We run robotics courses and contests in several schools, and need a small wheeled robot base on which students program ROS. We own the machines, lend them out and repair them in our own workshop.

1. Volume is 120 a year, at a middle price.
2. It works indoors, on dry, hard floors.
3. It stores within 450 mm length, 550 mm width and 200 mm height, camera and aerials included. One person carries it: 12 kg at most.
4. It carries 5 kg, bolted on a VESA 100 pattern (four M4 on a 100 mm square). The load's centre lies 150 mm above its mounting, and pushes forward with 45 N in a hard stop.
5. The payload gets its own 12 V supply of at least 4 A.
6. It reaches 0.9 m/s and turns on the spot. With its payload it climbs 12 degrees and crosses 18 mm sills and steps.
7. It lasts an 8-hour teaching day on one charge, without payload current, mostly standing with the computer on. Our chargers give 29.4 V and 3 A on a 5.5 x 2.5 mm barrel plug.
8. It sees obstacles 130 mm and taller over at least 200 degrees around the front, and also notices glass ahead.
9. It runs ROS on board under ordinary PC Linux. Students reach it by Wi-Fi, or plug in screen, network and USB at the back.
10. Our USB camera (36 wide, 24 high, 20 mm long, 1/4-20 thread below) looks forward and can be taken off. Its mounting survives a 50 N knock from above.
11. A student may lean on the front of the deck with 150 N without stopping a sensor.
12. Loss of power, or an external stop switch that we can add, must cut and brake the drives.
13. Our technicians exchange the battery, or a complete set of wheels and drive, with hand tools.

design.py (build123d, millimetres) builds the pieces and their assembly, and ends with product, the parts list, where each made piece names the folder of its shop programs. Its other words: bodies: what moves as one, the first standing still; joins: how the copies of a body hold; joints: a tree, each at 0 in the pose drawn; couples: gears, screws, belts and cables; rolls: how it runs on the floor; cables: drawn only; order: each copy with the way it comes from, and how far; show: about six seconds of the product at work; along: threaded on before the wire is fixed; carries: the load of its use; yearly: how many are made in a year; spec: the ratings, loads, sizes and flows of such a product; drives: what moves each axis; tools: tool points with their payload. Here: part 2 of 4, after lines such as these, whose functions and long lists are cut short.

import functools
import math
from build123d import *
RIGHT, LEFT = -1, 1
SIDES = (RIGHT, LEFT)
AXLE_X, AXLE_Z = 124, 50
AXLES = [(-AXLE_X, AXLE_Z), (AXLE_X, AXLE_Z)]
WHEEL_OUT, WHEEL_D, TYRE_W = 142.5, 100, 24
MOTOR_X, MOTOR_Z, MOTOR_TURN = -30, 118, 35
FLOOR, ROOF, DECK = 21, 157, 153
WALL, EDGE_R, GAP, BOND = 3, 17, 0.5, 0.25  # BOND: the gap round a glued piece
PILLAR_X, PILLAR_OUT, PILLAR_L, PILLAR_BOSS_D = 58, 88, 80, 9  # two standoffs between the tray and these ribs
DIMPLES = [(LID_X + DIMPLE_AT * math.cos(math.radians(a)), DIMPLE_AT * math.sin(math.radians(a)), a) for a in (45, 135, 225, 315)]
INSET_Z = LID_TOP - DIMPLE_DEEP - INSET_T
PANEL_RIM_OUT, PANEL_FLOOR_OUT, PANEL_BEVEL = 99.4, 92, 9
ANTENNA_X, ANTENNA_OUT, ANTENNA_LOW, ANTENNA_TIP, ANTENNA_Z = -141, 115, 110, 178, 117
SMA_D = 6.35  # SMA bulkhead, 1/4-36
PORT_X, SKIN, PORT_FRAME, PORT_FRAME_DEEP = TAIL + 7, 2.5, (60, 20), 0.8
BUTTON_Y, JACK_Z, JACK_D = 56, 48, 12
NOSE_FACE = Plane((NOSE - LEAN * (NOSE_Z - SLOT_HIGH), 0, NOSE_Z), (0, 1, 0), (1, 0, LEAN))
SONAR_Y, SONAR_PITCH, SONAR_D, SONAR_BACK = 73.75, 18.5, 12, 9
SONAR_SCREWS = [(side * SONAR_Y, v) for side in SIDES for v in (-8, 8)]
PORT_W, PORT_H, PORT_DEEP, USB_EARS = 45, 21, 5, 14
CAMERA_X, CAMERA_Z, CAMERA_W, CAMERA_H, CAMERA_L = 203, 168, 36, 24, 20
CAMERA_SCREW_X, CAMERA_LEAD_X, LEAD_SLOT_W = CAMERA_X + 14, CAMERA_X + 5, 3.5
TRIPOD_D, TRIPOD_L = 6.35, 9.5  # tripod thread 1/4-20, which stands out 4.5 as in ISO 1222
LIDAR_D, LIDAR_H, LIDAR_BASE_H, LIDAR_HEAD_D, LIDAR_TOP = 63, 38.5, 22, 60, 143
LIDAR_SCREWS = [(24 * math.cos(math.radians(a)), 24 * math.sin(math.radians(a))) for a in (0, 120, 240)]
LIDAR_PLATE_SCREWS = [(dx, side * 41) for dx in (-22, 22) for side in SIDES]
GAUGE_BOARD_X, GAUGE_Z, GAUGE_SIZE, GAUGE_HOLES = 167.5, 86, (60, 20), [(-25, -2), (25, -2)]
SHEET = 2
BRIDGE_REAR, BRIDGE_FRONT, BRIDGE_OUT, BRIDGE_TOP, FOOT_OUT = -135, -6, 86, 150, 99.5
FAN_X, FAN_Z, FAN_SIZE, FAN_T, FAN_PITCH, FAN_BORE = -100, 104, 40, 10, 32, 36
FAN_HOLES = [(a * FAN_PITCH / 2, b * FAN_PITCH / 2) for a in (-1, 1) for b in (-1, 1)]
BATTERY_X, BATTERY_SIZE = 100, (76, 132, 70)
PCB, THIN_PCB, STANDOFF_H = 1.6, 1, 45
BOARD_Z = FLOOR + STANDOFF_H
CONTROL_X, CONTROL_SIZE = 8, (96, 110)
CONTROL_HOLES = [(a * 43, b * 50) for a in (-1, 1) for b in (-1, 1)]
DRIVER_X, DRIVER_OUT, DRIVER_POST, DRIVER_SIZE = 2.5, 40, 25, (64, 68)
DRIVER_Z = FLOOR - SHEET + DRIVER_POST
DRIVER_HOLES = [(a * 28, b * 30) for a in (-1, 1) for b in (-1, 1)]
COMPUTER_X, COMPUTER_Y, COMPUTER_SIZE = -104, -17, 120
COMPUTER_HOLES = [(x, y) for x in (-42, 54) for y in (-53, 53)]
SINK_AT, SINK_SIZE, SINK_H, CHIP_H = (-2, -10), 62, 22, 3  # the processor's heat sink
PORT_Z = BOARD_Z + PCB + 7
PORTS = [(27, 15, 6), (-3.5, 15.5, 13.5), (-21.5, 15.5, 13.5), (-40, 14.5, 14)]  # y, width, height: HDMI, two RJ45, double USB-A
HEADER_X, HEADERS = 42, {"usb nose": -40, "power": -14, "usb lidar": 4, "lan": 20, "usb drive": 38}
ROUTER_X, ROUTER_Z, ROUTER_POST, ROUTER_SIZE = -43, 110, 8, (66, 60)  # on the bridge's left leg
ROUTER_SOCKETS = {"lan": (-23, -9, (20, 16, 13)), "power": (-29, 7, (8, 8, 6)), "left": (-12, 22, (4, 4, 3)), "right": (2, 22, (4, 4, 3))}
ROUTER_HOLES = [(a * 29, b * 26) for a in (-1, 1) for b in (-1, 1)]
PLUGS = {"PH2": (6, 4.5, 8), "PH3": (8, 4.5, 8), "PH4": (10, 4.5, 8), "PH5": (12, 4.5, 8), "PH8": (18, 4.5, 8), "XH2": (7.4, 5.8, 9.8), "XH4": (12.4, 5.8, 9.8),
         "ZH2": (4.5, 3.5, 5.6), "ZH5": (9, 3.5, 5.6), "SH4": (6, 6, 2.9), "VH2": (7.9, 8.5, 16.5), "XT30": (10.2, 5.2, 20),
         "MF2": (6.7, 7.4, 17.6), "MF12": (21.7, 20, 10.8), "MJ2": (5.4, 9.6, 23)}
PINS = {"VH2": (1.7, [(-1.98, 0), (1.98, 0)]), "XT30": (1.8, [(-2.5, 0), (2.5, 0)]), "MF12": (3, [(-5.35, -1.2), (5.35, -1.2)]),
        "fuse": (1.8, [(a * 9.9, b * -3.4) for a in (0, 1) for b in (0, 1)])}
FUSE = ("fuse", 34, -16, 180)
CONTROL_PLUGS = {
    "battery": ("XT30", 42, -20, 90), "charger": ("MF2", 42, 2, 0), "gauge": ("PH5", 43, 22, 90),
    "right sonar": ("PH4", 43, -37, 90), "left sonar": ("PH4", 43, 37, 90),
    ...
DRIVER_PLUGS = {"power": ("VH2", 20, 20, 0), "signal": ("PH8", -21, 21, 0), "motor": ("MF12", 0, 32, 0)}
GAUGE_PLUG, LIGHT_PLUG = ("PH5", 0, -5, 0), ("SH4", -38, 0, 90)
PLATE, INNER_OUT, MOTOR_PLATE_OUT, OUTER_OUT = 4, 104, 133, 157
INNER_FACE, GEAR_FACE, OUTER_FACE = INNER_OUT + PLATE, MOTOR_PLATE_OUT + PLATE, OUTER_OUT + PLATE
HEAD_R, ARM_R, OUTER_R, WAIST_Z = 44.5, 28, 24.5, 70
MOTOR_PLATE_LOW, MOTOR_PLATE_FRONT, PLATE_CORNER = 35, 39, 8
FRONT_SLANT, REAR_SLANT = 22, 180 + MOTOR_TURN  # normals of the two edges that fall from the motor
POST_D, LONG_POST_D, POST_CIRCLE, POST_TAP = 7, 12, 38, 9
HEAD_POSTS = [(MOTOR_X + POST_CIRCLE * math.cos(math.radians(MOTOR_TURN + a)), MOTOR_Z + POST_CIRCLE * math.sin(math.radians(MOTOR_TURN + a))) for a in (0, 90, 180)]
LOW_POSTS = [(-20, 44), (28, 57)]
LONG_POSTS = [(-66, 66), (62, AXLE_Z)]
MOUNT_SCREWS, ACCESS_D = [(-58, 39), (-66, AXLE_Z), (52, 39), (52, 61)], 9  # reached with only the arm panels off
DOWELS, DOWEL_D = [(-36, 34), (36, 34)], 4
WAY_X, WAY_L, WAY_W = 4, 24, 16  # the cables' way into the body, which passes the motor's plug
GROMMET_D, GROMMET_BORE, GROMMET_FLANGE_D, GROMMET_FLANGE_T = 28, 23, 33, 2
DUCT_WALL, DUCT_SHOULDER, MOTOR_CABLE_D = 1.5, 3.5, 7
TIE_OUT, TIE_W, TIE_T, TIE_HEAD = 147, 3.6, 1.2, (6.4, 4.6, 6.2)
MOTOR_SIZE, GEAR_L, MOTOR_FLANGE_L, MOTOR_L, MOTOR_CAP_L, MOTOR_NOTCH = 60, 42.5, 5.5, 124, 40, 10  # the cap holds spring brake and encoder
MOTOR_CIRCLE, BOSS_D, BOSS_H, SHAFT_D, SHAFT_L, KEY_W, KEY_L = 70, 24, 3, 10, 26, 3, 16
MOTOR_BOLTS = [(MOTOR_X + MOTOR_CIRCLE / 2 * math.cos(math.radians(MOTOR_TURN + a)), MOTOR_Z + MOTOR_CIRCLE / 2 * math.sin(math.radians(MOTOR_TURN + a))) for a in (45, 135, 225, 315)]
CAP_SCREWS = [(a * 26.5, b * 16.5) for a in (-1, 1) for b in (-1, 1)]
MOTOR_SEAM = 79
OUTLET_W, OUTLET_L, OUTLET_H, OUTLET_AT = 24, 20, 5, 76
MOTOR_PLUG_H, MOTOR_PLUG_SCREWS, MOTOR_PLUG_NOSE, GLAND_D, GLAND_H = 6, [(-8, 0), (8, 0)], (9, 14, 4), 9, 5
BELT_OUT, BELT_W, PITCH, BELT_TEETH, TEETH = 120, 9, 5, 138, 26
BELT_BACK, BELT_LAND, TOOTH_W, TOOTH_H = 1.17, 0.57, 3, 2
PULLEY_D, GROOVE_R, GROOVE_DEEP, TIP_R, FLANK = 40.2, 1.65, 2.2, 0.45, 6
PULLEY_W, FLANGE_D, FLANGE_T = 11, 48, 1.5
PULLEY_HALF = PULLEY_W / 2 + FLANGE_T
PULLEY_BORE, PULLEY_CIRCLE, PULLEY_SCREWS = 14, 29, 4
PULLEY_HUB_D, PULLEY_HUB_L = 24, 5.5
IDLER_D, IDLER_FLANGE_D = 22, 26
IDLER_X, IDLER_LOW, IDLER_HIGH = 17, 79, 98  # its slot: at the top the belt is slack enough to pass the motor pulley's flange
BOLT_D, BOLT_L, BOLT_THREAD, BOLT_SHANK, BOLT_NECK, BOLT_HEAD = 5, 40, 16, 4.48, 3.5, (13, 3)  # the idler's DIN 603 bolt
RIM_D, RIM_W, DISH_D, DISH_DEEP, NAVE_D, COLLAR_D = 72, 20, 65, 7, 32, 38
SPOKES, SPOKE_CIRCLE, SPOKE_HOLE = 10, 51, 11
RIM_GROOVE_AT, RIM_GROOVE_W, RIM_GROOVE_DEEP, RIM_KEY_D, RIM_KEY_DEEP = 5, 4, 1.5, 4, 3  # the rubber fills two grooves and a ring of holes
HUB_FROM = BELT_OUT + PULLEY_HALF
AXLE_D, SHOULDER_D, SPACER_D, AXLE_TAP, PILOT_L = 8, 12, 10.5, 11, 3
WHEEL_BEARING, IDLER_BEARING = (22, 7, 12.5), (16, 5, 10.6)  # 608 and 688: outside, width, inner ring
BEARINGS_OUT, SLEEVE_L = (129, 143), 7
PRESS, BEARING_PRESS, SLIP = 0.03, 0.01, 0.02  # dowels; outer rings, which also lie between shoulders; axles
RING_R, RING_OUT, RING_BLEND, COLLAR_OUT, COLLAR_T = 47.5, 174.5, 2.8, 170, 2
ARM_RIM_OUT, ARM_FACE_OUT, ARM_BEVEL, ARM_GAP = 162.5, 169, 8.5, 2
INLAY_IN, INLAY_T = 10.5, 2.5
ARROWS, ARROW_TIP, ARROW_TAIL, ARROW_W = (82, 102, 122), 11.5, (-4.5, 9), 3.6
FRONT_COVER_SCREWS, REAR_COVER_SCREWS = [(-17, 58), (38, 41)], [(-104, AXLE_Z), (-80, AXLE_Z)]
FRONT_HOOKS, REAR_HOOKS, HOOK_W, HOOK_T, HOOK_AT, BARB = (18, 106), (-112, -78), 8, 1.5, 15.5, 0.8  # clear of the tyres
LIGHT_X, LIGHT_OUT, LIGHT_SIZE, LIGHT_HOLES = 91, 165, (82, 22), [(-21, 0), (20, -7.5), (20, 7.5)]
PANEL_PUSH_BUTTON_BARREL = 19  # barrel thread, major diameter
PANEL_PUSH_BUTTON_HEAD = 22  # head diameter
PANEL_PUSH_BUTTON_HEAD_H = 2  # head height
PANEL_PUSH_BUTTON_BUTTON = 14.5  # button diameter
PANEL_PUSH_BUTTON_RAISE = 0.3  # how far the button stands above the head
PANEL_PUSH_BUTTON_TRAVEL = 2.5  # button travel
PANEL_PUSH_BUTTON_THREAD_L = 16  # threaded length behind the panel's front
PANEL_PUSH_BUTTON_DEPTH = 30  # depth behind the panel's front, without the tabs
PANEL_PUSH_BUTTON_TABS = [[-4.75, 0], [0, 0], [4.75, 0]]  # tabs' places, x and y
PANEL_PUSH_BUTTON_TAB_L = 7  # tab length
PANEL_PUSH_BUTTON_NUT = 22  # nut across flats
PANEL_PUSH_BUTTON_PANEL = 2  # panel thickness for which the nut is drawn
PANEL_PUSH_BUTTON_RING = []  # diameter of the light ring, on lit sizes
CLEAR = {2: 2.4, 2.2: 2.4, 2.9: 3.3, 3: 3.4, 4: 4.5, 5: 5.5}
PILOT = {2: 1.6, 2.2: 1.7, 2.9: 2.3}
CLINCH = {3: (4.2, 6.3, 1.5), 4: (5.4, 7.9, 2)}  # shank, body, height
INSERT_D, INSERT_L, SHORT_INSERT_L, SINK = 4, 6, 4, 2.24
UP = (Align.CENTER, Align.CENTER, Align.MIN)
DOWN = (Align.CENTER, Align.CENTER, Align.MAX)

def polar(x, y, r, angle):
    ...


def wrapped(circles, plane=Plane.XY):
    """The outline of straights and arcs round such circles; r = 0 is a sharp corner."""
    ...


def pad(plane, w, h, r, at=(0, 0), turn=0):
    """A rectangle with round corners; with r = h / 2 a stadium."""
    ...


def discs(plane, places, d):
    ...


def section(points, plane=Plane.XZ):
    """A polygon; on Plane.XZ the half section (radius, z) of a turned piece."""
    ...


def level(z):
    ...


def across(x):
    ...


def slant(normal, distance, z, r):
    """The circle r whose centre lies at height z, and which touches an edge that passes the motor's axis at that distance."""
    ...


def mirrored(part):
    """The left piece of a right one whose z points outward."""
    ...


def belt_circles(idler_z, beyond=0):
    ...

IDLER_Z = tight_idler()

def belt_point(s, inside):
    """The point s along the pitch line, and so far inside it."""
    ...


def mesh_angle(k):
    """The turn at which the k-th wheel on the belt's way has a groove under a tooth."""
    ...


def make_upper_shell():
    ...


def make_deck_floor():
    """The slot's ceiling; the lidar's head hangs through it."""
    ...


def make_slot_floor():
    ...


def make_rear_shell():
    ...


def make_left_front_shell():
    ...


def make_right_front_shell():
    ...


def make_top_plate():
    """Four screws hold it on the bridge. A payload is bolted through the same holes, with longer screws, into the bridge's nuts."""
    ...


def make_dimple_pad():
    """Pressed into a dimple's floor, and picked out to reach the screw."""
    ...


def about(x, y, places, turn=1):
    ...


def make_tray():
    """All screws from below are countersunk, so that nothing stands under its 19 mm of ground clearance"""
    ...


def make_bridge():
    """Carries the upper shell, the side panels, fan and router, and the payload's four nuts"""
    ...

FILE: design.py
def make_lidar_plate():
    """Hangs the lidar from the deck"""
    with BuildPart() as plate:
        with BuildSketch():
            RectangleRounded(LIDAR_D + 1, 96, 6)
            with Locations(*LIDAR_SCREWS, *LIDAR_PLATE_SCREWS):
                Circle(CLEAR[3] / 2, mode=Mode.SUBTRACT)
        extrude(amount=SHEET)
    return plate.part


# Wheel group: plates and covers are drawn as seen from the right, with z pointing outward

def sinks(places, d, z, way):
    """Countersinks for ISO 10642 screws in the face at z; way is the side on which the plate lies."""
    head, hole = SINK * d / 2, CLEAR[d] / 2
    with BuildPart() as cone:
        revolve(section([(0, z), (head, z), (hole, z + way * (head - hole)), (0, z + way * (head - hole))]), Axis.Z)
    with BuildPart() as cones:
        with Locations(*places):
            add(cone.part)
    return cones.part


def plate_holes(holes):
    """Round holes (places, diameter), with the idler's slot that both plates beside the belt have."""
    with BuildSketch() as sketch:
        for places, d in holes:
            with Locations(*places):
                Circle(d / 2)
        with Locations((IDLER_X, (IDLER_LOW + IDLER_HIGH) / 2)):
            RectangleRounded(CLEAR[BOLT_D], IDLER_HIGH - IDLER_LOW + BOLT_D, 0.25)
    return sketch.sketch


def way_outline(out, grow, at=(WAY_X, AXLE_Z)):
    return pad(level(out), WAY_L + 2 * grow, WAY_W + 2 * grow, WAY_W, at)


def make_right_inner_plate():
    top, posts = AXLE_Z + ARM_R, HEAD_POSTS + LOW_POSTS + LONG_POSTS
    profile = wrapped([(*AXLES[0], ARM_R), (*AXLES[1], ARM_R), (AXLE_X - 40, WAIST_Z + 24, -24), slant(FRONT_SLANT, HEAD_R, WAIST_Z + 10, -10),
                       (MOTOR_X, MOTOR_Z, HEAD_R), slant(REAR_SLANT, HEAD_R, top + 4, -4)])
    with BuildPart() as plate:
        extrude(profile, amount=PLATE)
        extrude(plate_holes([(posts + MOUNT_SCREWS, CLEAR[4]), (AXLES, AXLE_D), (DOWELS, DOWEL_D - PRESS), ([(WAY_X, AXLE_Z)], GROMMET_FLANGE_D + 1)]), amount=PLATE, mode=Mode.SUBTRACT)
        add(sinks(posts, 4, 0, 1), mode=Mode.SUBTRACT)
    return plate.part


def make_left_inner_plate():
    return mirrored(make_right_inner_plate())


def make_right_motor_plate():
    r, low, front = PLATE_CORNER, MOTOR_PLATE_LOW + PLATE_CORNER, MOTOR_PLATE_FRONT - PLATE_CORNER
    profile = wrapped([slant(REAR_SLANT, HEAD_R, low, r), (front, low, r), (front, slant_height(front, r), r), (MOTOR_X, MOTOR_Z, HEAD_R)])
    with BuildPart() as plate:
        extrude(profile, amount=PLATE)
        extrude(plate_holes([(HEAD_POSTS + LOW_POSTS, CLEAR[4]), (MOTOR_BOLTS, CLINCH[4][0]), ([(MOTOR_X, MOTOR_Z)], BOSS_D + 0.3)]), amount=PLATE, mode=Mode.SUBTRACT)
        extrude(way_outline(0, DUCT_WALL + GAP), amount=PLATE, mode=Mode.SUBTRACT)
        add(sinks(HEAD_POSTS, 4, PLATE, -1), mode=Mode.SUBTRACT)
    return plate.part


def slant_height(x, r):
    """The height of the circle r at x that touches the plates' front edge."""
    a = math.radians(FRONT_SLANT)
    return MOTOR_Z + (HEAD_R - r - (x - MOTOR_X) * math.cos(a)) / math.sin(a)


def make_left_motor_plate():
    return mirrored(make_right_motor_plate())


def make_outer_plate():
    """Carries the axles' outer ends, inside the arm covers"""
    with BuildPart() as plate:
        with BuildSketch():
            with Locations((0, AXLE_Z)):
                SlotCenterToCenter(2 * AXLE_X, 2 * OUTER_R)
            for places, d in ((AXLES, AXLE_D), (LOW_POSTS + LONG_POSTS, CLEAR[4]), (MOUNT_SCREWS, ACCESS_D), (FRONT_COVER_SCREWS + REAR_COVER_SCREWS, 3)):
                with Locations(*places):
                    Circle(d / 2, mode=Mode.SUBTRACT)
            with Locations(*[(x, AXLE_Z + a * (HOOK_AT - PLATE / 2)) for x in FRONT_HOOKS + REAR_HOOKS for a in (-1, 1)]):
                RectangleRounded(HOOK_W + 2, PLATE, 0.5, mode=Mode.SUBTRACT)
        extrude(amount=PLATE)
        extrude(way_outline(0, DUCT_WALL + GAP), amount=PLATE, mode=Mode.SUBTRACT)
    return plate.part


def tie_outline(grow):
    """Round the motor's cable where it lies on the duct's floor, and round the strip of wall under it."""
    r, under = MOTOR_CABLE_D / 2, -WAY_W / 2 - DUCT_SHOULDER
    return wrapped([(0, r - WAY_W / 2, r + grow), (-r, under, grow), (r, under, grow)], level(TIE_OUT))


def make_cable_duct():
    """Leads the cables through the plates and between the belt's runs; its shoulder lies between motor plate and outer plate"""
    start, middle = INNER_OUT + GROMMET_FLANGE_T + GAP, (0, 0)
    with BuildPart() as duct:
        extrude(way_outline(start, DUCT_WALL, middle), amount=OUTER_FACE - start)
        extrude(way_outline(GEAR_FACE + GAP / 2, DUCT_SHOULDER, middle), amount=OUTER_OUT - GEAR_FACE - GAP)
        extrude(way_outline(start, 0, middle), amount=OUTER_FACE - start, mode=Mode.SUBTRACT)
        chamfer(duct.edges().group_by(Axis.Z)[0] + duct.edges().group_by(Axis.Z)[-1], 0.3)
        with Locations(*[(a * (MOTOR_CABLE_D + TIE_T + 1) / 2, -WAY_W / 2, TIE_OUT) for a in (-1, 1)]):
            Box(TIE_T + 1, WAY_W, TIE_W + 1, mode=Mode.SUBTRACT)
    return duct.part


def front_arm_outline(out, inset):
    low, high, heel, knee = AXLE_Z - ARM_R + inset, AXLE_Z + ARM_R - inset, 22 - inset, 14 + inset
    return wrapped([slant(REAR_SLANT, RING_R - 0.3 - inset, low + heel, heel), (*AXLES[1], ARM_R - inset),
                    slant(FRONT_SLANT, RING_R - 0.3 - inset, high + knee, -knee), (MOTOR_X, MOTOR_Z, RING_R - 0.3 - inset)], level(out))


def rear_arm_outline(out, inset):
    low, high, toe, crown = AXLE_Z - ARM_R + inset, AXLE_Z + ARM_R - inset, max(5 - inset, 2), max(12 - inset, 4)
    edge = RING_R + ARM_GAP + inset
    return wrapped([(*AXLES[0], ARM_R - inset), slant(REAR_SLANT, edge + 2 * toe, low + toe, toe), slant(REAR_SLANT, edge + 2 * crown, high - crown, crown)], level(out))


def front_inlay_outline(out, inset):
    r, edge = ARM_R - inset, RING_R - 2 - inset
    return wrapped([slant(REAR_SLANT, edge, AXLE_Z - r + 12, 12), (*AXLES[1], r), slant(REAR_SLANT, edge, AXLE_Z + r - 4, 4)], level(out))


def arm_body(outline):
    with BuildPart() as body:
        loft([outline(OUTER_OUT, 0), outline(ARM_RIM_OUT, 0), outline(ARM_FACE_OUT, ARM_BEVEL)], ruled=True)
    return body.part


def arm_room(outline, screws, hooks):
    """What is taken out of an arm cover: the room for the outer plate, less the bosses; screw wells; holes for the panel's hooks and the mount screws"""
    with BuildPart() as room:
        loft([outline(OUTER_OUT - 1, SKIN), outline(OUTER_FACE + GAP, SKIN), outline(ARM_FACE_OUT - SKIN, ARM_BEVEL + 0.8)], ruled=True)
        extrude(pad(level(OUTER_OUT - 1), 2 * (AXLE_X + OUTER_R + 0.5), 2 * OUTER_R + 1, ARM_R, (0, AXLE_Z)), amount=PLATE + 1.2)
        extrude(discs(level(OUTER_FACE), screws, 11), amount=10, mode=Mode.SUBTRACT)
        extrude(discs(level(OUTER_FACE), screws, CLEAR[3]), amount=SKIN)
        extrude(discs(level(OUTER_FACE + SKIN), screws, 6.6), amount=10)
        with BuildSketch(level(OUTER_FACE)):
            with Locations(*[(x, AXLE_Z + a * (HOOK_AT - 1)) for x in hooks for a in (-1, 1)]):
                Rectangle(HOOK_W + 1, 3.6)
            with Locations(*MOUNT_SCREWS):
                Circle(ACCESS_D / 2)
        extrude(amount=ARM_FACE_OUT - OUTER_FACE)
    return room.part


def make_right_front_arm_cover():
    axis = [(MOTOR_X, MOTOR_Z)]
    with BuildPart() as ring:
        extrude(discs(level(OUTER_OUT), axis, 2 * RING_R), amount=RING_OUT - OUTER_OUT)
        fillet(ring.edges().sort_by(Axis.Z)[-1], 0.8)
    # the ring blends into the arm's face
    with BuildPart() as blend:
        with BuildSketch(Plane.XZ.offset(-MOTOR_Z)):
            with Locations((MOTOR_X + RING_R + RING_BLEND, ARM_FACE_OUT + RING_BLEND)):
                Rectangle(RING_BLEND + 1, RING_BLEND + 1, align=(Align.MAX, Align.MAX))
                Circle(RING_BLEND, mode=Mode.SUBTRACT)
        revolve(axis=Axis((MOTOR_X, MOTOR_Z, 0), (0, 0, 1)))
        loft([front_arm_outline(ARM_FACE_OUT + rise, ARM_BEVEL + 0.1 + 1.3 * rise) for rise in (0, RING_BLEND + 0.5)], mode=Mode.INTERSECT)
    with BuildPart() as cover:
        add(arm_body(front_arm_outline))
        add(arm_room(front_arm_outline, FRONT_COVER_SCREWS, FRONT_HOOKS), mode=Mode.SUBTRACT)
        add([ring.part, blend.part])
        extrude(pad(level(OUTER_OUT), 2 * AXLE_X, 2 * OUTER_R + 1, 1, (0, AXLE_Z)), amount=PLATE + 0.2, mode=Mode.SUBTRACT)
        # bore, with a ledge for the collar
        bore = RING_R - SKIN
        revolve(section([(MOTOR_X + r, z) for r, z in [(0, OUTER_OUT), (bore, OUTER_OUT), (bore, COLLAR_OUT - 4), (bore - 2, COLLAR_OUT - 2), (bore - 2, COLLAR_OUT),
                         (bore, COLLAR_OUT), (bore, RING_OUT), (0, RING_OUT)]], Plane.XZ.offset(-MOTOR_Z)), Axis((MOTOR_X, MOTOR_Z, 0), (0, 0, 1)), mode=Mode.SUBTRACT)
        extrude(way_outline(OUTER_FACE, 0), amount=10, mode=Mode.SUBTRACT)
        extrude(pad(level(OUTER_FACE), LIGHT_SIZE[0] + 10, 30, 10, (LIGHT_X + 1, AXLE_Z)), amount=10, mode=Mode.SUBTRACT)  # room for the light board
    return cover.part


def make_left_front_arm_cover():
    return mirrored(make_right_front_arm_cover())


def make_right_rear_arm_cover():
    with BuildPart() as cover:
        add(arm_body(rear_arm_outline))
        add(arm_room(rear_arm_outline, REAR_COVER_SCREWS, REAR_HOOKS), mode=Mode.SUBTRACT)
    return cover.part


def make_left_rear_arm_cover():
    return mirrored(make_right_rear_arm_cover())


def inlay(outline, hooks):
    """A raised panel that hides the cover's screws; its hooks snap behind the outer plate on 45 degree ramps, which let go when it is prised at its notch"""
    crest, tip = OUTER_OUT - BARB, OUTER_OUT - 2.8
    hook = [(-HOOK_T, ARM_FACE_OUT), (0, ARM_FACE_OUT), (0, OUTER_OUT), (BARB, crest), (BARB, crest - 0.2), (-0.5, tip), (-HOOK_T, tip)]
    with BuildPart() as panel:
        loft([outline(ARM_FACE_OUT, INLAY_IN), outline(ARM_FACE_OUT + 1.3, INLAY_IN), outline(ARM_FACE_OUT + INLAY_T, INLAY_IN + 1.2)], ruled=True)
        for x in hooks:
            for a in (-1, 1):
                extrude(section([(AXLE_Z + a * (HOOK_AT + v), z) for v, z in hook], across(x)), amount=HOOK_W / 2, both=True)
        extrude(pad(level(ARM_FACE_OUT), 8, 4, 1, (sum(hooks) / 2, AXLE_Z - ARM_R + INLAY_IN)), amount=0.7, mode=Mode.SUBTRACT)
    return panel.part


def arrows(plane, width):
    with BuildSketch(plane) as sketch:
        for x in ARROWS:
            for dx, dy in ((ARROW_TIP, 0), ARROW_TAIL, (ARROW_TAIL[0], -ARROW_TAIL[1])):
                with Locations((x + dx / 2, dy / 2)):
                    SlotCenterToCenter(math.hypot(dx, dy), width, rotation=math.degrees(math.atan2(dy, dx)))
    return sketch.sketch


def make_right_front_arm_panel():
    bosses = about(LIGHT_X, AXLE_Z, LIGHT_HOLES)
    with BuildPart() as panel:
        add(inlay(front_inlay_outline, FRONT_HOOKS))
        extrude(arrows(Plane((0, AXLE_Z, ARM_FACE_OUT)), ARROW_W + 2 * BOND), amount=INLAY_T, mode=Mode.SUBTRACT)
        extrude(way_outline(ARM_FACE_OUT, 0), amount=INLAY_T, mode=Mode.SUBTRACT)
        extrude(discs(level(ARM_FACE_OUT), bosses, 4.6), amount=LIGHT_OUT + THIN_PCB - ARM_FACE_OUT)
        extrude(discs(level(LIGHT_OUT + THIN_PCB), bosses, PILOT[2]), amount=4.5, mode=Mode.SUBTRACT)
    return panel.part


def make_left_front_arm_panel():
    return mirrored(make_right_front_arm_panel())


def make_right_rear_arm_panel():
    return inlay(rear_arm_outline, REAR_HOOKS)


def make_left_rear_arm_panel():
    return mirrored(make_right_rear_arm_panel())


def make_arrow_lens():
    with BuildPart() as lens:
        extrude(pad(level(0), 63, 24, 8, (ARROWS[1] + 3, 0)), amount=-1.2)
        for x, y in about(LIGHT_X, 0, LIGHT_HOLES[1:]):
            extrude(pad(level(0), 14, 5.4, 5.4, (x, y + math.copysign(4.3, y)), 90), amount=-1.2, mode=Mode.SUBTRACT)
        extrude(arrows(level(0), ARROW_W), amount=INLAY_T)
    return lens.part


def make_motor_collar():
    """The dark disc in the white ring; x points to the motor's socket, which passes through the notch before its plug goes on."""
    with BuildPart() as collar:
        with BuildSketch():
            Circle(RING_R - SKIN - BOND)
            RectangleRounded(MOTOR_SIZE + 2, MOTOR_SIZE + 2, 5, mode=Mode.SUBTRACT)
            with Locations((MOTOR_SIZE / 2, 0)):
                RectangleRounded(2 * OUTLET_H + 2, OUTLET_W + 2, 2, mode=Mode.SUBTRACT)
        extrude(amount=COLLAR_T)
    return collar.part


# Turned pieces: half sections (radius, z)

def ring_section(bore, outside, length, edge=0.3):
    a, b = bore / 2, outside / 2
    return [(a + edge, 0), (b - edge, 0), (b, edge), (b, length - edge), (b - edge, length), (a + edge, length), (a, length - edge), (a, edge)]


def turned(points):
    with BuildPart() as part:
        revolve(section(points), Axis.Z)
    return part.part


def tapped_ends(outside, d, deep):
    """A rod with the outside given from bottom to top, and a blind tapped hole in each end."""
    low, high, core = outside[0][1], outside[-1][1], TAP_DRILL[d] / 2
    hole = [(d / 2, 0), (d / 2, deep), (core, deep), (core, deep + TAP_SPARE), (0, deep + TAP_SPARE + 0.6 * core)]
    return turned([(r, low + z) for r, z in hole[::-1]] + outside + [(r, high - z) for r, z in hole])


TAP_DRILL, TAP_SPARE = {3: 2.5, 4: 3.3, 5: 4.2}, 2
SHORT_POST_L, LONG_POST_L = MOTOR_PLATE_OUT - INNER_FACE, OUTER_OUT - INNER_FACE
SHORT_POST = ring_section(0, POST_D, SHORT_POST_L)[1:5]
LONG_POST = ring_section(0, LONG_POST_D, LONG_POST_L, 0.5)[1:5]
SEAT_R, WHEEL_SEAT = (AXLE_D - SLIP) / 2, BEARINGS_OUT[0] - INNER_FACE
IDLER_STEP = (SHORT_POST_L - 2 * IDLER_BEARING[1]) / 3  # three equal spacers and two bearings fill the room between the plates
WHEEL_AXLE = [(SEAT_R - 0.4, -PILOT_L), (SEAT_R, 0.4 - PILOT_L), (SEAT_R, 0), (SHOULDER_D / 2, 0), (SHOULDER_D / 2, WHEEL_SEAT),
              (SEAT_R, WHEEL_SEAT), (SEAT_R, LONG_POST_L + PILOT_L - 0.4), (SEAT_R - 0.4, LONG_POST_L + PILOT_L)]
IDLER_AXLE = ring_section(BOLT_D + 0.2, 2 * SEAT_R, SHORT_POST_L - GAP)
BEARING_SPACER = ring_section(AXLE_D + 0.1, SPACER_D, SLEEVE_L, 0.2)
IDLER_SPACER = ring_section(AXLE_D + 0.1, SPACER_D, IDLER_STEP, 0.2)
BEARING_SLEEVE = ring_section(WHEEL_BEARING[0] - 3, WHEEL_BEARING[0] - 0.2, SLEEVE_L, 0.2)


def make_short_post():
    return tapped_ends(SHORT_POST, 4, POST_TAP)


def make_long_post():
    return tapped_ends(LONG_POST, 4, POST_TAP)


def make_wheel_axle():
    return tapped_ends(WHEEL_AXLE, 5, AXLE_TAP)


def make_idler_axle():
    """A sleeve on the idler's bolt. A spring gauge pulls it down its slot with 80 N, which puts 85 N in the belt, and one nut, outside the motor plate, clamps it"""
    return turned(IDLER_AXLE)


def make_bearing_spacer():
    return turned(BEARING_SPACER)


def make_idler_spacer():
    return turned(IDLER_SPACER)


def make_bearing_sleeve():
    return turned(BEARING_SLEEVE)


# The idler's flange is z = 0; a bearing goes into each end, against the lip between them
IDLER_BORE, IDLER_LIP_D, IDLER_L = IDLER_BEARING[0] - BEARING_PRESS, IDLER_BEARING[0] - 2, IDLER_STEP + 2 * IDLER_BEARING[1]
IDLER_SECTION = [(d / 2, z) for d, z in (
    (IDLER_BORE + 0.6, 0), (IDLER_FLANGE_D - 0.6, 0), (IDLER_FLANGE_D, 0.3), (IDLER_FLANGE_D, FLANGE_T), (IDLER_D, FLANGE_T), (IDLER_D, IDLER_L - 0.5), (IDLER_D - 1, IDLER_L),
    (IDLER_BORE + 0.6, IDLER_L), (IDLER_BORE, IDLER_L - 0.3), (IDLER_BORE, IDLER_L - IDLER_BEARING[1]), (IDLER_LIP_D, IDLER_L - IDLER_BEARING[1]),
    (IDLER_LIP_D, IDLER_BEARING[1]), (IDLER_BORE, IDLER_BEARING[1]), (IDLER_BORE, 0.3))]


def make_idler():
    return turned(IDLER_SECTION)


# The hub lies about the wheel's middle plane; its bearings go in from -z, against a lip
HUB_BORE, HUB_LIP_D = WHEEL_BEARING[0] - BEARING_PRESS, WHEEL_BEARING[0] - 3
HUB_END, HUB_LIP = HUB_FROM - WHEEL_OUT, BEARINGS_OUT[1] + WHEEL_BEARING[1] - WHEEL_OUT
HUB_TAP = 8
HUB_SECTION = [(d / 2, z) for d, z in (
    (HUB_BORE + 1, HUB_END), (COLLAR_D - 1, HUB_END), (COLLAR_D, HUB_END + 0.5), (COLLAR_D, -RIM_W / 2), (RIM_D - 1, -RIM_W / 2), (RIM_D, 0.5 - RIM_W / 2),
    (RIM_D, RIM_W / 2 - 0.5), (RIM_D - 1, RIM_W / 2), (HUB_LIP_D, RIM_W / 2), (HUB_LIP_D, HUB_LIP), (HUB_BORE, HUB_LIP), (HUB_BORE, HUB_END + 0.5))]
RIM_KEYS = [360 * (k + 0.5) / SPOKES for k in range(SPOKES)]


def rim_keys():
    """Two grooves that keep the tyre from walking off, and a hole between each two spoke holes that keeps it from turning."""
    with BuildPart() as keys:
        with BuildSketch(Plane.XZ):
            with Locations(*[(RIM_D / 2, a * RIM_GROOVE_AT) for a in (-1, 1)]):
                Rectangle(2 * RIM_GROOVE_DEEP, RIM_GROOVE_W)
        revolve(axis=Axis.Z)
        with PolarLocations(RIM_D / 2, SPOKES, RIM_KEYS[0]):
            Cylinder(RIM_KEY_D / 2, 2 * RIM_KEY_DEEP, rotation=(0, 90, 0))
    return keys.part


def make_wheel_hub():
    with BuildPart() as hub:
        revolve(section(HUB_SECTION), Axis.Z)
        add(rim_keys(), mode=Mode.SUBTRACT)
        with BuildSketch(level(RIM_W / 2)):
            Circle(DISH_D / 2)
            Circle(NAVE_D / 2, mode=Mode.SUBTRACT)
        extrude(amount=-DISH_DEEP, mode=Mode.SUBTRACT)
        with PolarLocations(SPOKE_CIRCLE / 2, SPOKES):
            Hole(SPOKE_HOLE / 2)
        with Locations(level(HUB_END)):
            with PolarLocations(PULLEY_CIRCLE / 2, PULLEY_SCREWS):
                Cylinder(3 / 2, HUB_TAP, align=UP, mode=Mode.SUBTRACT)
                Cylinder(TAP_DRILL[3] / 2, HUB_TAP + TAP_SPARE, align=UP, mode=Mode.SUBTRACT)
    return hub.part


def make_tyre():
    rim, half, crown = RIM_D / 2, RIM_W / 2 - 0.5, WHEEL_D / 2
    with BuildPart() as tyre:
        with BuildSketch(Plane.XZ):
            with BuildLine():
                Polyline((rim + 2, TYRE_W / 2), (rim, half), (rim, -half), (rim + 2, -TYRE_W / 2))
                ThreePointArc((rim + 2, -TYRE_W / 2), (crown, 0), (rim + 2, TYRE_W / 2))
            make_face()
        revolve(axis=Axis.Z)
        add(rim_keys())
    return tyre.part


def pulley_teeth():
    """The HTD 5M form round a pulley, about the belt's middle: a round root, flared flanks and rounded tips."""
    root, tip = PULLEY_D / 2 - GROOVE_DEEP + GROOVE_R, PULLEY_D / 2 - TIP_R
    aside = math.asin((GROOVE_R + TIP_R) / math.cos(math.radians(FLANK)) / tip)
    groove = ((tip, -aside, TIP_R), (root, 0, -GROOVE_R), (tip, aside, TIP_R))
    return wrapped([(*polar(0, 0, at, math.tau * k / TEETH + turn), r) for k in range(TEETH) for at, turn, r in groove], level(-PULLEY_W / 2))


SPIGOT_D, SPIGOT_END = HUB_BORE - 0.04, BEARINGS_OUT[0] - BELT_OUT
SPIGOT = [(SPIGOT_D / 2 - 0.3, -PULLEY_HALF), (SPIGOT_D / 2, 0.3 - PULLEY_HALF), (SPIGOT_D / 2, SPIGOT_END - 0.3), (SPIGOT_D / 2 - 0.3, SPIGOT_END)]


def make_wheel_pulley():
    """Cut from toothed bar. Its spigot carries a flange at each end, centres it in the hub and shuts the bearings in."""
    with BuildPart() as pulley:
        revolve(section([(0, -PULLEY_HALF), *SPIGOT, (0, SPIGOT_END)]), Axis.Z)
        extrude(pulley_teeth(), amount=PULLEY_W)
        Hole(PULLEY_BORE / 2)
        with PolarLocations(PULLEY_CIRCLE / 2, PULLEY_SCREWS):
            Hole(CLEAR[3] / 2)
    return pulley.part


def make_pulley_flange():
    with BuildPart() as flange:
        with BuildSketch():
            Circle(FLANGE_D / 2)
            Circle(SPIGOT_D / 2 + 0.15, mode=Mode.SUBTRACT)
            with PolarLocations(PULLEY_CIRCLE / 2, PULLEY_SCREWS):
                Circle(CLEAR[3] / 2, mode=Mode.SUBTRACT)
        extrude(amount=FLANGE_T)
    return flange.part


# Circuit boards

def board(size, holes, d, thickness=PCB, parts=()):
    with BuildPart() as bare:
        extrude(pad(level(0), *size, 2), amount=thickness)
        extrude(discs(level(0), holes, d), amount=thickness, mode=Mode.SUBTRACT)
        for kind, x, y, turn in parts:
            if kind in PINS:
                extrude(discs(Plane(Location((x, y), turn)), PINS[kind][1], PINS[kind][0]), amount=thickness, mode=Mode.SUBTRACT)
    return bare.part


def make_control_board():
    return board(CONTROL_SIZE, CONTROL_HOLES, 3.2, parts=[FUSE, *CONTROL_PLUGS.values()])


def make_driver_board():
    return board(DRIVER_SIZE, DRIVER_HOLES, 3.2, parts=DRIVER_PLUGS.values())


def make_light_board():
    return board(LIGHT_SIZE, LIGHT_HOLES, CLEAR[2], THIN_PCB)


def make_gauge_board():
    return board(GAUGE_SIZE, GAUGE_HOLES, CLEAR[2.2])


def make_plug(kind):
    """A shrouded header with its keyed plug in it."""
    w, d, h = PLUGS[kind]
    with BuildPart() as plug:
        Box(w, d, h, align=UP)
        with Locations((0, -d / 2, 0.4 * h)):
            Box(0.4 * w, 0.2 * d, h, align=UP, mode=Mode.SUBTRACT)
    return plug.part


# Bought units. The gear motor's x points to its cable outlet.

def motor_outline(z):
    """A square with a notch for a screw in each corner."""
    with BuildSketch(level(z)) as sketch:
        Rectangle(MOTOR_SIZE, MOTOR_SIZE)
        with GridLocations(MOTOR_SIZE, MOTOR_SIZE, 2, 2):
            RectangleRounded(2 * MOTOR_NOTCH, 2 * MOTOR_NOTCH, 5, mode=Mode.SUBTRACT)
    return sketch.sketch


def make_gearbox():
    with BuildPart() as case:
        extrude(pad(level(0), MOTOR_SIZE, MOTOR_SIZE, 4), amount=GEAR_L)
        Cylinder(BOSS_D / 2, BOSS_H, align=DOWN)
        Cylinder(SHAFT_D / 2 + 0.02, 40, mode=Mode.SUBTRACT)
        with PolarLocations(MOTOR_CIRCLE / 2, 4, 45):
            Hole(CLEAR[4] / 2)
    return case.part


def make_motor():
    with BuildPart() as motor:
        extrude(pad(level(GEAR_L), MOTOR_SIZE, MOTOR_SIZE, 4), amount=MOTOR_FLANGE_L)
        extrude(motor_outline(GEAR_L), amount=MOTOR_L - MOTOR_CAP_L - GEAR_L)
        with PolarLocations(MOTOR_CIRCLE / 2, 4, 45):
            Hole(CLEAR[4] / 2)
        # the seam between stator and end shield
        with Locations((0, 0, MOTOR_SEAM)):
            with PolarLocations(MOTOR_SIZE / 2, 4):
                Box(1, MOTOR_SIZE, 0.6, mode=Mode.SUBTRACT)
    return motor.part


def make_motor_cap():
    """The cover of spring brake and encoder, with its screw heads and the motor's socket."""
    face, (w, long, deep) = Plane((MOTOR_SIZE / 2 + OUTLET_H, 0, OUTLET_AT), (0, 1, 0), (1, 0, 0)), MOTOR_PLUG_NOSE
    with BuildPart() as cap:
        extrude(motor_outline(MOTOR_L), amount=-MOTOR_CAP_L)
        extrude(pad(face, OUTLET_W, OUTLET_L, 3), amount=-OUTLET_H)
        extrude(pad(face, w + 0.2, long + 0.2, 1), amount=-deep - 0.2, mode=Mode.SUBTRACT)
        extrude(discs(face, MOTOR_PLUG_SCREWS, 3), amount=-OUTLET_H, mode=Mode.SUBTRACT)
        with Locations(*[(x, y, MOTOR_L) for x, y in CAP_SCREWS]):
            add(make_screw_head(2.5))
    return cap.part

def make_motor_plug():
    """The outer end of the motor's lead, with its gland; it seats on the socket at z = 0."""
    w, long, deep = MOTOR_PLUG_NOSE
    with BuildPart() as plug:
        extrude(pad(level(0), OUTLET_W, OUTLET_L, 3), amount=MOTOR_PLUG_H)
        chamfer(plug.faces().sort_by(Axis.Z)[-1].edges(), 1)
        extrude(discs(level(MOTOR_PLUG_H), [(0, 0)], GLAND_D), amount=GLAND_H)
        chamfer(plug.faces().sort_by(Axis.Z)[-1].edges(), 0.8)
        extrude(pad(level(0), w, long, 1), amount=-deep)
        chamfer(plug.faces().sort_by(Axis.Z)[0].edges(), 0.5)
        extrude(discs(level(0), MOTOR_PLUG_SCREWS, CLEAR[3]), amount=MOTOR_PLUG_H, mode=Mode.SUBTRACT)
    return plug.part


KEY_AT = BELT_OUT + 5 - GEAR_FACE


def make_motor_shaft():
    with BuildPart() as shaft:
        revolve(section([(0, -SHAFT_L), (SHAFT_D / 2 - 0.5, -SHAFT_L), (SHAFT_D / 2, 0.5 - SHAFT_L), (SHAFT_D / 2, 20), (0, 20)]), Axis.Z)
        extrude(pad(across(SHAFT_D / 2 - 1.8), KEY_L, KEY_W, KEY_W, (0, KEY_AT), 90), amount=KEY_W, mode=Mode.SUBTRACT)
    return shaft.part


def make_shaft_key():
    with BuildPart() as key:
        extrude(pad(level(0), KEY_L, KEY_W, KEY_W), amount=KEY_W)
    return key.part


SET_SCREW_Z, SET_SCREW_L = PULLEY_HALF + PULLEY_HUB_L / 2, 5


def make_motor_pulley():
    with BuildPart() as pulley:
        extrude(pulley_teeth(), amount=PULLEY_W)
        with Locations((0, 0, -PULLEY_HALF), (0, 0, PULLEY_W / 2)):
            Cylinder(FLANGE_D / 2, FLANGE_T, align=UP)
        with Locations((0, 0, PULLEY_HALF)):
            Cylinder(PULLEY_HUB_D / 2, PULLEY_HUB_L, align=UP)
        Hole(SHAFT_D / 2 + 0.01)
        Box(SHAFT_D / 2 + 1.4, KEY_W, 40, align=(Align.MIN, Align.CENTER, Align.CENTER), mode=Mode.SUBTRACT)
        extrude(discs(across(0), [(0, SET_SCREW_Z)], 4), amount=PULLEY_HUB_D, mode=Mode.SUBTRACT)
    return pulley.part


def make_belt():
    with BuildPart() as belt:
        extrude(wrapped(belt_circles(IDLER_Z, BELT_BACK)), amount=BELT_W / 2, both=True)
        with BuildSketch():
            with BuildLine():
                for s in range(0, BELT_TEETH * PITCH, PITCH):
                    ThreePointArc(belt_point(s - TOOTH_W / 2, BELT_LAND), belt_point(s, BELT_LAND + TOOTH_H), belt_point(s + TOOTH_W / 2, BELT_LAND))
                    Line(belt_point(s + TOOTH_W / 2, BELT_LAND), belt_point(s + PITCH - TOOTH_W / 2, BELT_LAND))
            make_face()
        extrude(amount=BELT_W, both=True, mode=Mode.SUBTRACT)
    return belt.part


def make_inner_ring(bearing):
    return turned(ring_section(AXLE_D, bearing[2], bearing[1], 0.15))


def make_outer_ring(bearing):
    """With its balls and seals, which lie 0.3 below the faces."""
    outside, w, inner = bearing[0] / 2, bearing[1], bearing[2] / 2 + 0.05
    land = outside - 0.25 * (outside - AXLE_D / 2)
    return turned([(inner, 0.3), (land, 0.3), (land, 0), (outside, 0), (outside, w), (land, w), (land, w - 0.3), (inner, w - 0.3)])


def make_lidar_base():
    """Upside down: its mounting face is z = 0."""
    with BuildPart() as base:
        Cylinder(LIDAR_D / 2, LIDAR_BASE_H, align=DOWN)
        with Locations((0, 0, -LIDAR_BASE_H)):
            Cylinder(10.05, 8, align=UP, mode=Mode.SUBTRACT)
        extrude(discs(level(0), LIDAR_SCREWS, 3), amount=-6, mode=Mode.SUBTRACT)
    return base.part


def make_lidar_head():
    with BuildPart() as head:
        with Locations((0, 0, -LIDAR_H)):
            Cylinder(LIDAR_HEAD_D / 2, LIDAR_H - LIDAR_BASE_H - 0.5, align=UP)
            fillet(head.edges().sort_by(Axis.Z)[0], 3)
            Cylinder(10, LIDAR_H - LIDAR_BASE_H + 8, align=UP)
        extrude(discs(across(LIDAR_HEAD_D / 2), [(y, 8.5 - LIDAR_H) for y in (-15, 15)], 8), amount=-10, mode=Mode.SUBTRACT)  # laser and lens
    return head.part


def make_battery():
    with BuildPart() as pack:
        Box(*BATTERY_SIZE, align=UP)
        fillet(pack.edges(), 4)
    return pack.part


def make_computer():
    """A 120 mm square board with its processor, memory and solid-state drive."""
    with BuildPart() as computer:
        add(board((COMPUTER_SIZE, COMPUTER_SIZE), COMPUTER_HOLES, 3.2))
        for x, y, size in ((*SINK_AT, (32, 32, CHIP_H)), (-2, 40, (68, 24, 6))):
            with Locations((x, y, PCB)):
                Box(*size, align=UP)
        Box(51, 30, 4, align=DOWN)
    return computer.part


def make_computer_sink():
    with BuildPart() as sink:
        with Locations((*SINK_AT, PCB + CHIP_H)):
            Box(SINK_SIZE, SINK_SIZE, 4, align=UP)
            with GridLocations(5.5, 0, 12, 1):
                Box(1.5, SINK_SIZE, SINK_H, align=UP)
    return sink.part


def make_computer_sockets():
    """The row at the rear edge, and the plugged headers inside."""
    face, mid = PORT_X - COMPUTER_X, PORT_Z - BOARD_Z
    with BuildPart() as sockets:
        for y, w, h in PORTS:
            extrude(pad(across(face), w, h, 0.5, (y - COMPUTER_Y, mid)), amount=20)
            with Locations((face + 13, y - COMPUTER_Y, PCB)):
                Box(14, w - 2, mid - PCB, align=UP)
        for y, w, h in PORTS[:3]:
            extrude(pad(across(face), w - 2.5, h - 2.5, 0.5, (y - COMPUTER_Y, mid)), amount=12, mode=Mode.SUBTRACT)
        for z in (mid - 3.6, mid + 3.6):
            extrude(pad(across(face), 12.5, 5, 0.5, (PORTS[3][0] - COMPUTER_Y, z)), amount=9, mode=Mode.SUBTRACT)
        with Locations(*[(HEADER_X, y, PCB) for y in HEADERS.values()]):
            Box(6, 12, 10, align=UP)
    return sockets.part


def make_router():
    with BuildPart() as router:
        add(board(ROUTER_SIZE, ROUTER_HOLES, 3.2))
        for x, y, size in ((10, -2, (34, 24, 3)), *ROUTER_SOCKETS.values()):
            with Locations((x, y, PCB)):
                Box(*size, align=UP)
    return router.part


def make_sonar_board():
    with BuildPart() as module:
        extrude(pad(level(0), 36, 23, 9), amount=-PCB)
        extrude(discs(level(0), about(-SONAR_Y, 0, SONAR_SCREWS[2:]), CLEAR[2.2]), amount=-PCB, mode=Mode.SUBTRACT)
        with Locations((0, 0, -PCB)):
            Box(*PLUGS["PH4"], align=DOWN)
    return module.part


def make_sonar_eyes():
    eyes = [(-SONAR_PITCH / 2, 0), (SONAR_PITCH / 2, 0)]
    with BuildPart() as cans:
        extrude(discs(level(0), eyes, SONAR_D), amount=SONAR_BACK + 2.3)
        extrude(discs(level(SONAR_BACK + 1), eyes, SONAR_D - 2.5), amount=2, mode=Mode.SUBTRACT)
    return cans.part


def make_usb_socket():
    """Panel USB-A socket with two M3 ears; its face is z = 0."""
    with BuildPart() as socket:
        extrude(pad(level(0), 36, 10, 10), amount=-7)
        Box(19, 10, 16, align=DOWN)
        Box(12.2, 4.7, 9, align=DOWN, mode=Mode.SUBTRACT)
        extrude(discs(level(0), [(-USB_EARS, 0), (USB_EARS, 0)], 3), amount=-7, mode=Mode.SUBTRACT)
    return socket.part


USB_GRIP = 20


def make_usb_plug():
    with BuildPart() as plug:
        Box(12, 4.5, 9, align=DOWN)
        extrude(pad(level(0), 15, 8, 2), amount=USB_GRIP)
    return plug.part


def make_camera():
    """Its back is x = 0."""
    with BuildPart() as camera:
        extrude(pad(across(0), CAMERA_W, CAMERA_H, 11), amount=CAMERA_L)
        fillet(camera.faces().sort_by(Axis.X)[0].edges(), 4)
        chamfer(camera.faces().sort_by(Axis.X)[-1].edges(), 0.8)
        loft([discs(across(CAMERA_L - 3), [(0, 0)], 7), discs(across(CAMERA_L), [(0, 0)], 12)], mode=Mode.SUBTRACT)
        extrude(discs(level(-CAMERA_H / 2), [(CAMERA_SCREW_X - CAMERA_X, 0)], TRIPOD_D), amount=7, mode=Mode.SUBTRACT)
    return camera.part


def make_antenna():
    """Its stud lies along z and seats on the panel at z = 0; the whip stands along y."""
    out = ANTENNA_OUT - PANEL_FLOOR_OUT
    with BuildPart() as antenna:
        for y, a, b in ((ANTENNA_LOW, 5.4, 5), (ANTENNA_Z + 6, 5.2, 4.8), (ANTENNA_TIP, 3.2, 2)):
            with BuildSketch(Plane((0, y - ANTENNA_Z, out), (1, 0, 0), (0, 1, 0))):
                Ellipse(a, b)
        loft(ruled=True)
        Cylinder(4, out, align=UP)
        Cylinder(5, 6, align=UP)
        Cylinder(SMA_D / 2, 7, align=DOWN)
    return antenna.part


def make_panel_push_button_body():
    with BuildPart() as body:
        with Locations((0, 0, PANEL_PUSH_BUTTON_HEAD_H / 2)):
            Cylinder(PANEL_PUSH_BUTTON_HEAD / 2, PANEL_PUSH_BUTTON_HEAD_H)
        chamfer(body.edges().sort_by(Axis.Z)[-1], 0.8)
        with Locations((0, 0, -PANEL_PUSH_BUTTON_THREAD_L / 2)):
            Cylinder(PANEL_PUSH_BUTTON_BARREL / 2, PANEL_PUSH_BUTTON_THREAD_L)
        with Locations((0, 0, -PANEL_PUSH_BUTTON_DEPTH / 2)):
            Cylinder(PANEL_PUSH_BUTTON_BARREL / 2 - 1, PANEL_PUSH_BUTTON_DEPTH)  # plastic switch block
        with Locations(*[(x, y, -PANEL_PUSH_BUTTON_DEPTH - PANEL_PUSH_BUTTON_TAB_L / 2) for x, y in PANEL_PUSH_BUTTON_TABS]):
            Box(0.5, 2.2 if PANEL_PUSH_BUTTON_BARREL < 14 else 2.8, PANEL_PUSH_BUTTON_TAB_L)
        with Locations(*[Location((x, y, -PANEL_PUSH_BUTTON_DEPTH - PANEL_PUSH_BUTTON_TAB_L + 2), (0, 90, 0)) for x, y in PANEL_PUSH_BUTTON_TABS]):
            Cylinder(0.6, 1, mode=Mode.SUBTRACT)
        for ring in PANEL_PUSH_BUTTON_RING:  # light ring round the button
            with Locations((0, 0, PANEL_PUSH_BUTTON_HEAD_H)):
                Cylinder(ring / 2, 0.5, mode=Mode.SUBTRACT)
        with Locations((0, 0, PANEL_PUSH_BUTTON_HEAD_H - 2.6 - PANEL_PUSH_BUTTON_TRAVEL)):
            Cylinder(PANEL_PUSH_BUTTON_BUTTON / 2 + 0.1, 9, align=(Align.CENTER, Align.CENTER, Align.MIN), mode=Mode.SUBTRACT)
    return body.part


def make_panel_push_button_button():
    with BuildPart() as button:
        with Locations((0, 0, PANEL_PUSH_BUTTON_HEAD_H - 2.5)):
            Cylinder(PANEL_PUSH_BUTTON_BUTTON / 2, 2.5 + PANEL_PUSH_BUTTON_RAISE, align=(Align.CENTER, Align.CENTER, Align.MIN))
        fillet(button.edges().sort_by(Axis.Z)[-1], 0.25)
    return button.part


def make_panel_push_button_nut():
    with BuildPart() as nut:
        with BuildSketch(Plane.XY.offset(-PANEL_PUSH_BUTTON_PANEL)):
            RegularPolygon(PANEL_PUSH_BUTTON_NUT / 2, 6, major_radius=False)
            Circle(PANEL_PUSH_BUTTON_BARREL / 2 + 0.04, mode=Mode.SUBTRACT)
        extrude(amount=-3)
    return nut.part


def make_charge_socket():
    with BuildPart() as socket:
        r = JACK_D / 2
        revolve(section([(0, 1), (1.2, 1), (1.2, -8), (3.15, -8), (3.15, 2), (6.4, 2), (6.9, 1.5), (6.9, 0), (r, 0), (r, -14), (0, -14)]), Axis.Z)
        with Locations(*[(0, y, -14) for y in (-4, 0, 4)]):
            Box(2.2, 0.4, 4.5, align=DOWN)
    return socket.part


def make_fan():
    """Its outlet is z = 0."""
    with BuildPart() as fan:
        extrude(pad(level(0), FAN_SIZE, FAN_SIZE, 3.4), amount=FAN_T)
        Hole(FAN_SIZE / 2 - 1.3)
        with Locations(*FAN_HOLES):
            Hole(3.5 / 2)
        Cylinder(10.5, FAN_T - 0.5, align=UP)
        with PolarLocations(14.5, 3):
            Box(10, 3, 2, align=UP)
        with Locations((0, 0, 6)):
            with PolarLocations(13.5, 7):
                Box(8, 8.5, 0.8, rotation=(40, 0, 0))
    return fan.part


def make_grommet():
    """The panel's outer face is z = 0."""
    with BuildPart() as grommet:
        with Locations((0, 0, 0), (0, 0, -SHEET - GROMMET_FLANGE_T)):
            Cylinder(GROMMET_FLANGE_D / 2, GROMMET_FLANGE_T, align=UP)
        fillet(grommet.edges(), 0.8)
        Cylinder(GROMMET_D / 2, SHEET, align=DOWN)
        Hole(GROMMET_BORE / 2)
    return grommet.part


def make_cable_tie():
    """Drawn shut on the duct, with its tail cut off."""
    with BuildPart() as tie:
        extrude(tie_outline(TIE_T), amount=TIE_W / 2, both=True)
        with Locations((MOTOR_CABLE_D / 2, -WAY_W / 2 - DUCT_SHOULDER, TIE_OUT)):
            Box(*TIE_HEAD, align=(Align.CENTER, Align.MAX, Align.CENTER))
        extrude(tie_outline(0), amount=TIE_W, both=True, mode=Mode.SUBTRACT)
    return tie.part


# Fasteners

def with_socket(points, flats, top, deep):
    with BuildPart() as screw:
        revolve(section(points), Axis.Z)
        with BuildSketch(level(top)):
            RegularPolygon(flats / 2, 6, major_radius=False)
        extrude(amount=-deep, mode=Mode.SUBTRACT)
    return screw.part


def shank(d, length):
    return [(0, -length), (0.38 * d, -length), (d / 2, 0.12 * d - length)]


CAP_HEAD = {2.5: (4.5, 2), 4: (7, 3)}  # diameter, key
BUTTON_KEY = {3: 2, 4: 2.5, 5: 3, TRIPOD_D: 4}
SCREW_FLANGE_D, SCREW_FLANGE_T = 11.8, 1  # M5: ISO 7380-2 and DIN 6923


def make_screw_head(d):
    r, key = CAP_HEAD[d][0] / 2, CAP_HEAD[d][1]
    return with_socket([(0, 0), (r, 0), (r, d), (0, d)], key, d, 0.55 * d)


def make_cap_screw(d, length):
    r, key = CAP_HEAD[d][0] / 2, CAP_HEAD[d][1]
    return with_socket(shank(d, length) + [(d / 2, 0), (r, 0), (r, 0.9 * d), (0.9 * r, d), (0, d)], key, d, 0.55 * d)


@functools.cache
def make_button_screw(d, length):
    r, h = 0.95 * d, 0.55 * d
    return with_socket(shank(d, length) + [(d / 2, 0), (r, 0), (r, 0.15 * h), (0.8 * r, 0.6 * h), (0.42 * r, h), (0, h)], BUTTON_KEY[d], h, 0.6 * h)


def make_flanged_screw(d, length):
    r, rim, h = SCREW_FLANGE_D / 2, SCREW_FLANGE_T, 0.55 * d
    return with_socket(shank(d, length) + [(d / 2, 0), (r, 0), (r, rim), (0.86 * d, rim), (0.7 * d, 0.75 * h), (0.4 * d, h), (0, h)], BUTTON_KEY[d], h, 0.6 * h)


def make_sunk_screw(d, length):
    r = SINK * d / 2
    return with_socket(shank(d, length) + [(d / 2, d / 2 - r), (r, 0), (0, 0)], BUTTON_KEY[d], 0, 0.44 * d)


def make_set_screw(d, length):
    return with_socket(shank(d, length) + [(d / 2, 0), (0, 0)], d / 2, 0, 2)


def make_tapping_screw(d, length):
    r, h = 0.95 * d, 0.83 * d
    with BuildPart() as screw:
        revolve(section([(0, -length), (0.1 * d, -length), (d / 2, 0.8 * d - length), (d / 2, 0), (r, 0), (r, 0.58 * h), (0.65 * r, h), (0, h)]), Axis.Z)
        with Locations((0, 0, h)):
            for turn in (0, 90):
                Box(d, 0.22 * d, 0.5 * h, rotation=(0, 0, turn), align=DOWN, mode=Mode.SUBTRACT)
    return screw.part


def make_ring(bore, outside, low, high):
    """Spacers, inserts, press-in standoffs and dowels."""
    return turned([(bore / 2, low), (outside / 2, low), (outside / 2, high), (bore / 2, high)])


def make_hexagon(bore, flats, length):
    """Nuts and standoffs."""
    with BuildPart() as nut:
        with BuildSketch():
            RegularPolygon(flats / 2, 6, major_radius=False)
            Circle(bore / 2, mode=Mode.SUBTRACT)
        extrude(amount=length)
    return nut.part


STANDOFF_STUD, STANDOFF_TAP = 6, 10


def make_deck_standoff():
    """Male-female, with its stud upward."""
    with BuildPart() as standoff:
        with BuildSketch():
            RegularPolygon(5.5 / 2, 6, major_radius=False)
        extrude(amount=PILLAR_L)
        Cylinder(3 / 2, PILLAR_L + STANDOFF_STUD, align=UP)
        Cylinder(3 / 2, STANDOFF_TAP, align=UP, mode=Mode.SUBTRACT)
    return standoff.part


def make_carriage_bolt():
    r, h = BOLT_HEAD[0] / 2, BOLT_HEAD[1]
    plain = BOLT_THREAD - BOLT_L
    with BuildPart() as bolt:
        with BuildSketch(Plane.XZ):
            with BuildLine():
                Polyline((0, h), *shank(BOLT_D, BOLT_L), (BOLT_D / 2, plain), (BOLT_SHANK / 2, plain), (BOLT_SHANK / 2, 0), (r, 0))
                RadiusArc((r, 0), (0, h), -(r ** 2 + h ** 2) / (2 * h))
            make_face()
        revolve(axis=Axis.Z)
        Box(BOLT_D, BOLT_D, BOLT_NECK, align=DOWN)
    return bolt.part


def make_flange_nut():
    with BuildPart() as nut:
        add(make_hexagon(BOLT_D, 8, 5))
        revolve(section([(BOLT_D / 2, 0), (SCREW_FLANGE_D / 2, 0), (SCREW_FLANGE_D / 2, SCREW_FLANGE_T), (BOLT_D / 2, 2.5)]), Axis.Z)
    return nut.part


def make_clinch_nut(d):
    neck, body, h = CLINCH[d]
    return turned([(d / 2, -0.9), (neck / 2, -0.9), (neck / 2, 0), (body / 2, 0), (body / 2, h), (d / 2, h)])


# Places

SIDE_VIEW = Location(Plane.XZ)


def above(x, y, z, turn=0):
    return Location((x, y, z), (0, 0, turn))


def below(x, y, z):
    return Location((x, y, z), (180, 0, 0))


def ahead(x, y, z, way=1):
    return Location(Plane((x, y, z), (0, way, 0), (way, 0, 0)))


def outward(side, x, z, out, turn=0, way=1):
    a = math.radians(turn)
    return Location(Plane((x, side * out, z), (math.cos(a), 0, math.sin(a)), (0, side * way, 0)))


def both(places, out, way=1, turn=0):
    """The same places on the right, then on the left."""
    return [outward(side, x, z, out, turn, way) for side in SIDES for x, z in places]


def on_nose(y, v, out, flip=0):
    return Location(NOSE_FACE) * Location((y, v, out), (flip, 0, 0))


def plugged(board_place, plug, z=PCB, flip=0):
    return board_place * Location((plug[1], plug[2], z), (flip, 0, plug[3]))


MOTOR_AXIS, IDLER_AXIS, OUTLET_TURN = [(MOTOR_X, MOTOR_Z)], [(IDLER_X, IDLER_Z)], MOTOR_TURN - 90
MOTORS = both(MOTOR_AXIS, GEAR_FACE, turn=OUTLET_TURN)
MOTOR_PLUGS = [place * ahead(MOTOR_SIZE / 2 + OUTLET_H, 0, OUTLET_AT) for place in MOTORS]
SHAFTS = both(MOTOR_AXIS, GEAR_FACE, turn=mesh_angle(3))
MOTOR_PULLEYS = both(MOTOR_AXIS, BELT_OUT, turn=mesh_angle(3))
WHEEL_PULLEYS = [outward(side, *AXLES[k], BELT_OUT, mesh_angle(k)) for side in SIDES for k in (0, 1)]
WHEELS = [place * Pos(0, 0, WHEEL_OUT - BELT_OUT) for place in WHEEL_PULLEYS]
WHEEL_BEARINGS = [outward(side, x, z, out) for side in SIDES for x, z in AXLES for out in BEARINGS_OUT]
IDLER_SPACERS, IDLER_BEARINGS = [[outward(side, IDLER_X, IDLER_Z, first + k * (IDLER_STEP + IDLER_BEARING[1])) for side in SIDES for k in range(count)]
                                 for first, count in ((INNER_FACE, 3), (INNER_FACE + IDLER_STEP, 2))]
DUCTS = [outward(side, WAY_X, AXLE_Z, 0, 90 + 90 * side) for side in SIDES]
CONTROL = above(CONTROL_X, 0, BOARD_Z)
DRIVERS = [above(DRIVER_X, side * DRIVER_OUT, DRIVER_Z, 90 - 90 * side) for side in SIDES]
LIGHTS = both([(LIGHT_X, AXLE_Z)], LIGHT_OUT)
GAUGE = ahead(GAUGE_BOARD_X, 0, GAUGE_Z)
COMPUTER = above(COMPUTER_X, COMPUTER_Y, BOARD_Z)
ROUTER = outward(LEFT, ROUTER_X, ROUTER_Z, BRIDGE_OUT - ROUTER_POST, 0, -1)
UNDERSIDE, LEG_INSIDE = FLOOR - SHEET, BRIDGE_OUT - SHEET
# Every board's sockets: name, board, kind, place
SOCKETS = ([(name, "Control board-1", plug[0], plugged(CONTROL, plug)) for name, plug in CONTROL_PLUGS.items()]
           + [(f"{name} {k}", f"Driver board-{k}", plug[0], plugged(place, plug)) for k, place in enumerate(DRIVERS, 1) for name, plug in DRIVER_PLUGS.items()]
           + [(f"light {k}", f"Light board-{k}", LIGHT_PLUG[0], plugged(place, LIGHT_PLUG, 0, 180)) for k, place in enumerate(LIGHTS, 1)]
           + [("gauge board", "Gauge board-1", GAUGE_PLUG[0], plugged(GAUGE, GAUGE_PLUG, 0, 180))])


def sockets(kind):
    return [s[3] for s in SOCKETS if s[2] == kind]


def each(places, piece):
    return [place * piece for place in places]


if __name__ == "__main__":
    assembly = Compound(children=[
        Location() * make_tray(),  # Tray-1
        Location() * make_bridge(),  # Bridge-1
        Location() * make_upper_shell(),  # Upper shell-1
        Location() * make_rear_shell(),  # Rear shell-1
        Location() * make_right_front_shell(),  # Right front shell-1
        Location() * make_left_front_shell(),  # Left front shell-1
        Location() * make_slot_floor(),  # Slot floor-1
        Location() * make_deck_floor(),  # Deck floor-1
        Location() * make_top_plate(),  # Top plate-1
        *each([above(x, y, INSET_Z, turn) for x, y, turn in DIMPLES], make_dimple_pad()),  # Dimple pad
